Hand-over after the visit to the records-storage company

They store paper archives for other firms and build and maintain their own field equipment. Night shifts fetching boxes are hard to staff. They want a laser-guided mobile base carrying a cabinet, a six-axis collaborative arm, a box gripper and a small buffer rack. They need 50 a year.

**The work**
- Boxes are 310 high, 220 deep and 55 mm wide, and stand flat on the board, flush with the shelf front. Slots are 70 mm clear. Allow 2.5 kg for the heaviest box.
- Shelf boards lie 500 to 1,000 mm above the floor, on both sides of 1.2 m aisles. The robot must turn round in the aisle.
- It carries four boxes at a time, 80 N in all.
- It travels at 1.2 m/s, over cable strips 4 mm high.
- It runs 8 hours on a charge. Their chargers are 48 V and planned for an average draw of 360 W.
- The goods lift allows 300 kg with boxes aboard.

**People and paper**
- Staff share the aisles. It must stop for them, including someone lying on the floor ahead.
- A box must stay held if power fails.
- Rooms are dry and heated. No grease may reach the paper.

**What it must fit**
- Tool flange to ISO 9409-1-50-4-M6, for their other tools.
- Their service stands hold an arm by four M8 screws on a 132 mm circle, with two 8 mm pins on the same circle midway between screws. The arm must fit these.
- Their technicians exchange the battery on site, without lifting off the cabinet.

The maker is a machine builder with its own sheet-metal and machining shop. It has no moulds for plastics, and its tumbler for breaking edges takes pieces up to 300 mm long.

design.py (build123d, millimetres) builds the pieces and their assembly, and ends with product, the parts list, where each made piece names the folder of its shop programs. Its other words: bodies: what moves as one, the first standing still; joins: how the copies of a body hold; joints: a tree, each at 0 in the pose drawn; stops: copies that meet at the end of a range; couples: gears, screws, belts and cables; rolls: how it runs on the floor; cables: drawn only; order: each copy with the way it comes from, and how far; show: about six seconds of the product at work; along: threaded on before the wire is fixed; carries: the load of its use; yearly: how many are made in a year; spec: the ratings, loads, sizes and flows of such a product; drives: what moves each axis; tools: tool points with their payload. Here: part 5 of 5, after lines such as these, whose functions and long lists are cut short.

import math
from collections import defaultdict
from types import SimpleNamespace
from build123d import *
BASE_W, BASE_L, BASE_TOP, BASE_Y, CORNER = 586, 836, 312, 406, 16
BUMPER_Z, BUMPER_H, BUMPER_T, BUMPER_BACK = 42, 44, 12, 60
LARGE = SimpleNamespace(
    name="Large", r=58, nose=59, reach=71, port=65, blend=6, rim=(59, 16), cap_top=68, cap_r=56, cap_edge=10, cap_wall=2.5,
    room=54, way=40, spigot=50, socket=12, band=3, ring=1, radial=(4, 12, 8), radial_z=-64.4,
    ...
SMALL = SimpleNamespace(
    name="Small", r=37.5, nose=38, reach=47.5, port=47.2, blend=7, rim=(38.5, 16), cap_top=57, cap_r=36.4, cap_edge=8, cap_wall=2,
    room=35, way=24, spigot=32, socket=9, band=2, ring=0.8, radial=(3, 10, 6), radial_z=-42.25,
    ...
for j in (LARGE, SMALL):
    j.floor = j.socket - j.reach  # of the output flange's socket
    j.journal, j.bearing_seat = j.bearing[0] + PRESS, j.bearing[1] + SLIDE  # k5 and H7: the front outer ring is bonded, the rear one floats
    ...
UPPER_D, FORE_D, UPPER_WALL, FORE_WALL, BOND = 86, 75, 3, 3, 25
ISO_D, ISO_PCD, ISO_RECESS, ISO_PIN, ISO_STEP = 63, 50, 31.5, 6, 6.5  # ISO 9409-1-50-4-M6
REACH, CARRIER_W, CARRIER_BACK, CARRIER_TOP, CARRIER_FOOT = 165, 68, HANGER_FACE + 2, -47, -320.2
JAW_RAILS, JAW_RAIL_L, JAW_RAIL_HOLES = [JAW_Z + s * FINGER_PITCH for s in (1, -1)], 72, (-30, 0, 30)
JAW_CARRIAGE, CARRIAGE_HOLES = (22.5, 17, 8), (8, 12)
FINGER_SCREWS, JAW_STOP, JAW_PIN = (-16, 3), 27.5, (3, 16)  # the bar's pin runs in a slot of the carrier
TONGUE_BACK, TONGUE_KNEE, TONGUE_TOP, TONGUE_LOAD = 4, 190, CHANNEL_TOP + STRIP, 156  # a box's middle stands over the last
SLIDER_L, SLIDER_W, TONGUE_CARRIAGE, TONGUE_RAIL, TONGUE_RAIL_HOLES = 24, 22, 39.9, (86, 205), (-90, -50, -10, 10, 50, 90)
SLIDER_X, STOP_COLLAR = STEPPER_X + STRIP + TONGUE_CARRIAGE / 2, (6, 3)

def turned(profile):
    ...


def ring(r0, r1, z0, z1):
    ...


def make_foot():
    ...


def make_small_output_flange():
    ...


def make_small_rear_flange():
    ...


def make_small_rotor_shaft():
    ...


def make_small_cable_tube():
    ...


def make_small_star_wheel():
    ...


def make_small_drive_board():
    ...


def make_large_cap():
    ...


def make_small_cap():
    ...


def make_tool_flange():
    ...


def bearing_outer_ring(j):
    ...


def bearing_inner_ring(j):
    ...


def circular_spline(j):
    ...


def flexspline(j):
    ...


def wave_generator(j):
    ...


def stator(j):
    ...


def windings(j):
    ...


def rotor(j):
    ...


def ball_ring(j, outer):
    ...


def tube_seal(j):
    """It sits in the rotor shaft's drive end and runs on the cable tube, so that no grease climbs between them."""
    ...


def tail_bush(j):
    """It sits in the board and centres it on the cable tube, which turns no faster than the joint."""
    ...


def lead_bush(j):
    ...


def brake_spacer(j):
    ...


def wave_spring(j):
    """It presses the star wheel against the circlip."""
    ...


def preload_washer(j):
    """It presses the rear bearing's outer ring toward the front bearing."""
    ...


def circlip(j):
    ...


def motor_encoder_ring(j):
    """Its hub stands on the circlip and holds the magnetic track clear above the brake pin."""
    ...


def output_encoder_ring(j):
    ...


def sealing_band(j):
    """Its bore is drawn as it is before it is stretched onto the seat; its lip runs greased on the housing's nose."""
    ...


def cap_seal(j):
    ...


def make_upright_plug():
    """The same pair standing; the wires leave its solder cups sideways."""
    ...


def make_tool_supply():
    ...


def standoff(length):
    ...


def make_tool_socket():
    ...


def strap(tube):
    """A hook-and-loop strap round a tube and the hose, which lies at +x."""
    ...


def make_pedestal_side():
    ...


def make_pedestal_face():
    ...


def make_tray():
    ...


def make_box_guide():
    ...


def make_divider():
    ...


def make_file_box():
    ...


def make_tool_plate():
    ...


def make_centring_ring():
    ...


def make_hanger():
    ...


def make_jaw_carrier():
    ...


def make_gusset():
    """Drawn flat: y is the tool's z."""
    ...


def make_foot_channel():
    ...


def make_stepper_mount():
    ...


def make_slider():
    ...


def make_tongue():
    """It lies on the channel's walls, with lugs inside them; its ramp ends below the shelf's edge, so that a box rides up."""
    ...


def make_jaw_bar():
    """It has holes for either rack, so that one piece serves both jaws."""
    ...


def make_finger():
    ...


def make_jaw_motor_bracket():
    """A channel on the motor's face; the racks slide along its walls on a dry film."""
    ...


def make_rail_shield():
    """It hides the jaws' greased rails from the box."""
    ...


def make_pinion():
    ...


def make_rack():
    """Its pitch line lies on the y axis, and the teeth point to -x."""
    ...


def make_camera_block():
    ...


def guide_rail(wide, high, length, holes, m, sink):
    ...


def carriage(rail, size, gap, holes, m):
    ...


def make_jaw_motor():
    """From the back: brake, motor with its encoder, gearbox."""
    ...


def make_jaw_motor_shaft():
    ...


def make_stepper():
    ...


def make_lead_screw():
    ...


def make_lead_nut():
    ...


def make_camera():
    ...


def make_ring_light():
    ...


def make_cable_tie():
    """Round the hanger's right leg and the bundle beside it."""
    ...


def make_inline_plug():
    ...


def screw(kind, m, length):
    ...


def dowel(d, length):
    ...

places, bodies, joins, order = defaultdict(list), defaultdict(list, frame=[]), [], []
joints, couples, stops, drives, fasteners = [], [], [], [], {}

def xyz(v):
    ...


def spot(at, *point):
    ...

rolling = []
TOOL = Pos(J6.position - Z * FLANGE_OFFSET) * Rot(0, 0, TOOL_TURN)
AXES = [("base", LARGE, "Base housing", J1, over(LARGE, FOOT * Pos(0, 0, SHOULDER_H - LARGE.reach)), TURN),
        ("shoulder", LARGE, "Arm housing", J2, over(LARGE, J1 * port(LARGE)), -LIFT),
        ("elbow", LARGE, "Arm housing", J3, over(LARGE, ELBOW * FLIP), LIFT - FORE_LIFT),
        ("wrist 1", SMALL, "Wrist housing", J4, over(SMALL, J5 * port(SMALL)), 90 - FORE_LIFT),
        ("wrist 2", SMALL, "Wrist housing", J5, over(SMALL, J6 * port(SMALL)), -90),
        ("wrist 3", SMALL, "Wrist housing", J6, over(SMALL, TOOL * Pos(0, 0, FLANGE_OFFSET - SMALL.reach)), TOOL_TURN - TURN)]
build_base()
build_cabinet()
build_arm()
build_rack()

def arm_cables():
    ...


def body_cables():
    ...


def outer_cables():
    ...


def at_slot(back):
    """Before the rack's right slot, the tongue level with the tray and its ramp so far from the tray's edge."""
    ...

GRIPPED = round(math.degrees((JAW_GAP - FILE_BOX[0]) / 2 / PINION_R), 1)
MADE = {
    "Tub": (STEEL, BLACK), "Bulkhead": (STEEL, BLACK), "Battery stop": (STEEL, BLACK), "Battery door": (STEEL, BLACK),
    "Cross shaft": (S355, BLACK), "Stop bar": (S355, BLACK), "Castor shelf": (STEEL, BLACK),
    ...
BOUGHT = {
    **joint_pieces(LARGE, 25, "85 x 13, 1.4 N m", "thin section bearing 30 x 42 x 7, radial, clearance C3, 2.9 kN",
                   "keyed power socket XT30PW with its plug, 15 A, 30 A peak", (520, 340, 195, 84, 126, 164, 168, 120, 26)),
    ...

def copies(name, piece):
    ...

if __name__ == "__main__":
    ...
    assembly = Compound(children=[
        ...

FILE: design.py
        *copies("Small tube seal", tube_seal(SMALL)),  # Small tube seal
        *copies("Small bearing outer ring", ball_ring(SMALL, True)),  # Small bearing outer ring
        *copies("Small bearing inner ring", ball_ring(SMALL, False)),  # Small bearing inner ring
        *copies("Small stator", stator(SMALL)),  # Small stator
        *copies("Small windings", windings(SMALL)),  # Small windings
        *copies("Small rotor shaft", make_small_rotor_shaft()),  # Small rotor shaft
        *copies("Small rotor", rotor(SMALL)),  # Small rotor
        *copies("Small preload washer", preload_washer(SMALL)),  # Small preload washer
        *copies("Small tail bush", tail_bush(SMALL)),  # Small tail bush
        *copies("Small rear flange", make_small_rear_flange()),  # Small rear flange
        *copies("Small lead bush", lead_bush(SMALL)),  # Small lead bush
        *copies("Small output bearing outer ring", bearing_outer_ring(SMALL)),  # Small output bearing outer ring
        *copies("Small circular spline", circular_spline(SMALL)),  # Small circular spline
        *copies("Small output bearing inner ring", bearing_inner_ring(SMALL)),  # Small output bearing inner ring
        *copies("Small flexspline", flexspline(SMALL)),  # Small flexspline
        *copies("Small wave generator", wave_generator(SMALL)),  # Small wave generator
        *copies("Small output flange", make_small_output_flange()),  # Small output flange
        *copies("Small cable tube", make_small_cable_tube()),  # Small cable tube
        *copies("Small brake spacer", brake_spacer(SMALL)),  # Small brake spacer
        *copies("Small wave spring", wave_spring(SMALL)),  # Small wave spring
        *copies("Small star wheel", make_small_star_wheel()),  # Small star wheel
        *copies("Small circlip", circlip(SMALL)),  # Small circlip
        *copies("Small motor encoder ring", motor_encoder_ring(SMALL)),  # Small motor encoder ring
        *copies("Small drive board", make_small_drive_board()),  # Small drive board
        *copies("Small power plug", make_upright_plug()),  # Small power plug
        *copies("Standoff M3x12", standoff(12)),  # Standoff M3x12
        *copies("Small output encoder ring", output_encoder_ring(SMALL)),  # Small output encoder ring
        *copies("Small band", sealing_band(SMALL)),  # Small band
        *copies("Tool flange", make_tool_flange()),  # Tool flange
        *copies("Tool supply", make_tool_supply()),  # Tool supply
        *copies("Tool socket", make_tool_socket()),  # Tool socket
        *copies("Tool plate", make_tool_plate()),  # Tool plate
        *copies("Centring ring", make_centring_ring()),  # Centring ring
        *copies("Tool pin", dowel(ISO_PIN, 14)),  # Tool pin
        *copies("Camera block", make_camera_block()),  # Camera block
        *copies("Camera", make_camera()),  # Camera
        *copies("Ring light", make_ring_light()),  # Ring light
        *copies("Hanger", make_hanger()),  # Hanger
        *copies("Jaw carrier", make_jaw_carrier()),  # Jaw carrier
        *copies("Jaw stop pin", dowel(*JAW_PIN)),  # Jaw stop pin
        *copies("Jaw rail", guide_rail(7, 4.8, JAW_RAIL_L, JAW_RAIL_HOLES, 2, 2.3)),  # Jaw rail
        *copies("Jaw carriage", carriage((7, 4.8), JAW_CARRIAGE, 1.5, CARRIAGE_HOLES, 2)),  # Jaw carriage
        *copies("Jaw motor bracket", make_jaw_motor_bracket()),  # Jaw motor bracket
        *copies("Jaw motor", make_jaw_motor()),  # Jaw motor
        *copies("Jaw motor shaft", make_jaw_motor_shaft()),  # Jaw motor shaft
        *copies("Pinion", make_pinion()),  # Pinion
        *copies("Rack", make_rack()),  # Rack
        *copies("Rail shield", make_rail_shield()),  # Rail shield
        *copies("Jaw bar", make_jaw_bar()),  # Jaw bar
        *copies("Finger", make_finger()),  # Finger
        *copies("Foot channel", make_foot_channel()),  # Foot channel
        *copies("Tongue carriage", carriage((9, 6.5), (TONGUE_CARRIAGE, 20, 10), 2, (16, 15), 3)),  # Tongue carriage
        *copies("Tongue rail", guide_rail(9, 6.5, TONGUE_RAIL[1], TONGUE_RAIL_HOLES, 3, 3.5)),  # Tongue rail
        *copies("Stop collar", turned(ring(1.6, STOP_COLLAR[0] / 2, 0, STOP_COLLAR[1]))),  # Stop collar
        *copies("Stepper", make_stepper()),  # Stepper
        *copies("Lead screw", make_lead_screw()),  # Lead screw
        *copies("Stepper mount", make_stepper_mount()),  # Stepper mount
        *copies("Slider", make_slider()),  # Slider
        *copies("Lead nut", make_lead_nut()),  # Lead nut
        *copies("Tongue", make_tongue()),  # Tongue
        *copies("Gusset", make_gusset()),  # Gusset
        *copies("Cable tie", make_cable_tie()),  # Cable tie
        *copies("Inline plug", make_inline_plug()),  # Inline plug
        *copies("Foot", make_foot()),  # Foot
        *copies("Foot washer", turned(ring(4.2, 8, 0, 1.6))),  # Foot washer
        *copies("Large cap", make_large_cap()),  # Large cap
        *copies("Large cap seal", cap_seal(LARGE)),  # Large cap seal
        *copies("Small cap", make_small_cap()),  # Small cap
        *copies("Small cap seal", cap_seal(SMALL)),  # Small cap seal
        *copies("Upper arm strap", strap(UPPER_D)),  # Upper arm strap
        *copies("Forearm strap", strap(FORE_D)),  # Forearm strap
        *copies("Pedestal face", make_pedestal_face()),  # Pedestal face
        *copies("Pedestal side", make_pedestal_side()),  # Pedestal side
        *copies("Tray", make_tray()),  # Tray
        *copies("Box guide", make_box_guide()),  # Box guide
        *copies("Divider", make_divider()),  # Divider
        *copies("File box", make_file_box()),  # File box
        *copies("Button screw M3x16", screw("Button", 3, 16)),  # Button screw M3x16
        *copies("Button screw M3x10", screw("Button", 3, 10)),  # Button screw M3x10
        *copies("Button screw M3x5", screw("Button", 3, 5)),  # Button screw M3x5
        *copies("Button screw M3x6", screw("Button", 3, 6)),  # Button screw M3x6
        *copies("Button screw M3x8", screw("Button", 3, 8)),  # Button screw M3x8
        *copies("Button screw M4x10", screw("Button", 4, 10)),  # Button screw M4x10
        *copies("Button screw M4x12", screw("Button", 4, 12)),  # Button screw M4x12
        *copies("Button screw M4x6", screw("Button", 4, 6)),  # Button screw M4x6
        *copies("Button screw M4x8", screw("Button", 4, 8)),  # Button screw M4x8
        *copies("Button screw M5x12", screw("Button", 5, 12)),  # Button screw M5x12
        *copies("Button screw M5x8", screw("Button", 5, 8)),  # Button screw M5x8
        *copies("Button screw M6x16", screw("Button", 6, 16)),  # Button screw M6x16
        *copies("Cap screw M10x20", screw("Cap", 10, 20)),  # Cap screw M10x20
        *copies("Cap screw M2.5x6", screw("Cap", 2.5, 6)),  # Cap screw M2.5x6
        *copies("Cap screw M2x6", screw("Cap", 2, 6)),  # Cap screw M2x6
        *copies("Cap screw M3x10", screw("Cap", 3, 10)),  # Cap screw M3x10
        *copies("Cap screw M3x12", screw("Cap", 3, 12)),  # Cap screw M3x12
        *copies("Cap screw M3x35", screw("Cap", 3, 35)),  # Cap screw M3x35
        *copies("Cap screw M3x40", screw("Cap", 3, 40)),  # Cap screw M3x40
        *copies("Cap screw M3x6", screw("Cap", 3, 6)),  # Cap screw M3x6
        *copies("Cap screw M3x8", screw("Cap", 3, 8)),  # Cap screw M3x8
        *copies("Cap screw M4x10", screw("Cap", 4, 10)),  # Cap screw M4x10
        *copies("Cap screw M4x16", screw("Cap", 4, 16)),  # Cap screw M4x16
        *copies("Cap screw M5x12", screw("Cap", 5, 12)),  # Cap screw M5x12
        *copies("Cap screw M5x16", screw("Cap", 5, 16)),  # Cap screw M5x16
        *copies("Cap screw M6x25", screw("Cap", 6, 25)),  # Cap screw M6x25
        *copies("Cap screw M8x12", screw("Cap", 8, 12)),  # Cap screw M8x12
        *copies("Cap screw M8x16", screw("Cap", 8, 16)),  # Cap screw M8x16
        *copies("Cap screw M8x25", screw("Cap", 8, 25)),  # Cap screw M8x25
        *copies("Countersunk screw M3x10", screw("Countersunk", 3, 10)),  # Countersunk screw M3x10
        *copies("Countersunk screw M3x6", screw("Countersunk", 3, 6)),  # Countersunk screw M3x6
        *copies("Countersunk screw M4x12", screw("Countersunk", 4, 12)),  # Countersunk screw M4x12
        *copies("Set screw M3x3", screw("Set", 3, 3)),  # Set screw M3x3
        *copies("Set screw M3x4", screw("Set", 3, 4)),  # Set screw M3x4
    ])

product = {
    "name": "Archive-handling mobile manipulator",
    "yearly": 50,
    "pieces": {**{name: {"folder": name.lower().replace(" ", "_"), "material": material, "finish": finish} for name, (material, finish) in MADE.items()}, **BOUGHT},
    "bodies": dict(bodies), "joins": joins, "joints": joints, "couples": couples, "stops": stops, "drives": drives, "order": order,
    "rolls": {"along": [0, -1, 0], "wheels": rolling},
    "carries": [{"on": ["Tray-1"], "newtons": 80}],  # four full boxes
    "tools": [{"on": "Tongue-1", "at": xyz(spot(TOOL, TONGUE_LOAD, 0, TONGUE_TOP)), "payload_kg": 2.5}],  # with the gripper, the arm's 5 kg
    # 48 V, 80 A: battery and its 80 A fuse, behind the battery door -> two 16 mm2 leads -> contactor box; charging contacts -> the battery's own port, dead until a charger answers.
    #   Its breakers, behind the contactors: 20 A and 2.5 mm2 to each wheel drive (30 A peak), 15 A and 2.5 mm2 to the arm controller (25 A peak); ahead of them 10 A and 1 mm2 to the converter.
    # 48 V arm bus, 4 A over a pick, 7 A in a fast move and 16 A for a second: arm controller -> two PTFE wires and a data pair -> the six drive boards in a chain -> tool supply.
    #   The wires have 1.5 mm2 up to the elbow and 1.3 mm2 in the wrists, and every plug is an XT30, so the whole chain bears the breaker's 15 A. Each wrist board draws through its own 10 A fuse.
    #   Each board feeds its motor (three red leads; 19 A peak in the large joints, 6 A in the small) and its brake solenoid (blue lead; 0.6 A to pull, then pulsed to 0.1 A),
    #   and reads its two soldered encoder heads. Its four plugs lie on top, under the cap.
    # 24 V, 0.6 A: tool supply -> tool socket -> inline plug -> ring light.
    # 24 V, 12 A: converter -> safety controller, navigation computer, and through these scanners, lamps and displays; and 2.5 mm2 up to the terminal block.
    #   Its fuses: 4 A to the vision computer, 4 A to the gripper relay and on to the gripper driver, 1 A each to switch, wireless client, both fans and the camera.
    # Picking takes 160 W at the converter and 200 W in the arm; driving, 150 W at the converter, 90 W in the parked arm and 105 W in the wheels. 360 W use nine tenths of the pack in 8.4 hours.
    # Each wheel drive reaches its motor, brake and encoder by one hybrid cable, the navigation computer by a bus cable, and the safety controller by a cable of its own,
    #   which carries the stop input, both channels of safe torque off and the wheel's speed. The wireless client reaches its antenna by coax.
    # Through the hose go the gripper driver's cable to stepper, jaw motor and their brakes, and the camera's Ethernet and 24 V. The hose has slack for the stretched arm and for every shelf;
    #   while it is on, the controller keeps the base within 120 degrees each way (the loop on the deck pays out 190), wrist 3 within 180 and the tool upright within 30.
    #   It also keeps ring light and camera off the wrists: with the tool upright, wrist 3 is free from -105 to 155.
    # The corner scanners look all round at 233 above the floor; the low one looks ahead at 146, where a lying person is. Backward, the safety controller allows 0.05 m/s, and in turns 5 degrees a second.
    # Bumpers and side edges form one ring, which starts and ends at the front bumper's lead; with a cover off it is open, and the robot stands.
    # Both stop buttons, the ring of safety edges and the three scanners -> safety controller -> the arm controller's safety input and the wheel drives' stop inputs, which brake on their motors;
    #   at rest follow the brake pins, safe torque off, both contactors and last the gripper relay (stop category 1). The spring brakes of jaw motor and stepper then keep the box.
    #   If the bus fails, each board shorts its motor, which holds a sinking rotor under 300 rpm for its pin.
    # The leads of a joint's motor and brake are soldered to its board; those of the bought units end in their own plugs, which are not drawn
    "cables": arm_cables() + body_cables() + outer_cables(),
    "show": [{"move": {"roll": 250}, "seconds": 0.8},
             {"move": at_slot(70), "seconds": 0.9}, {"move": at_slot(1), "seconds": 0.4},
             {"move": {"reach": REACH}, "seconds": 0.6}, {"move": {"grip": GRIPPED}, "seconds": 0.2},
             {"move": {"reach": 0, "right box": REACH}, "seconds": 0.7}, {"move": {"reach": REACH, "right box": 0}, "seconds": 0.7},
             {"move": {"grip": 0}, "seconds": 0.2}, {"move": {"reach": 0}, "seconds": 0.5}, {"move": at_slot(70), "seconds": 0.3},
             {"move": {"base": -25, "shoulder": 22, "elbow": -8, "wrist 1": 14, "wrist 2": 10, "wrist 3": -14}, "seconds": 1.1},
             {"move": {axis[0]: 0 for axis in AXES}, "seconds": 0.8}],
    "spec": {"size": [None, BASE_L + 2 * BUMPER_T, None], "grams": 215000,
             "volts": 48, "watts": 360, "run_hours": 8,
             "mates": [["Tool flange-1", "PCD 50"], ["Foot-1", "PCD 132"]]},
}
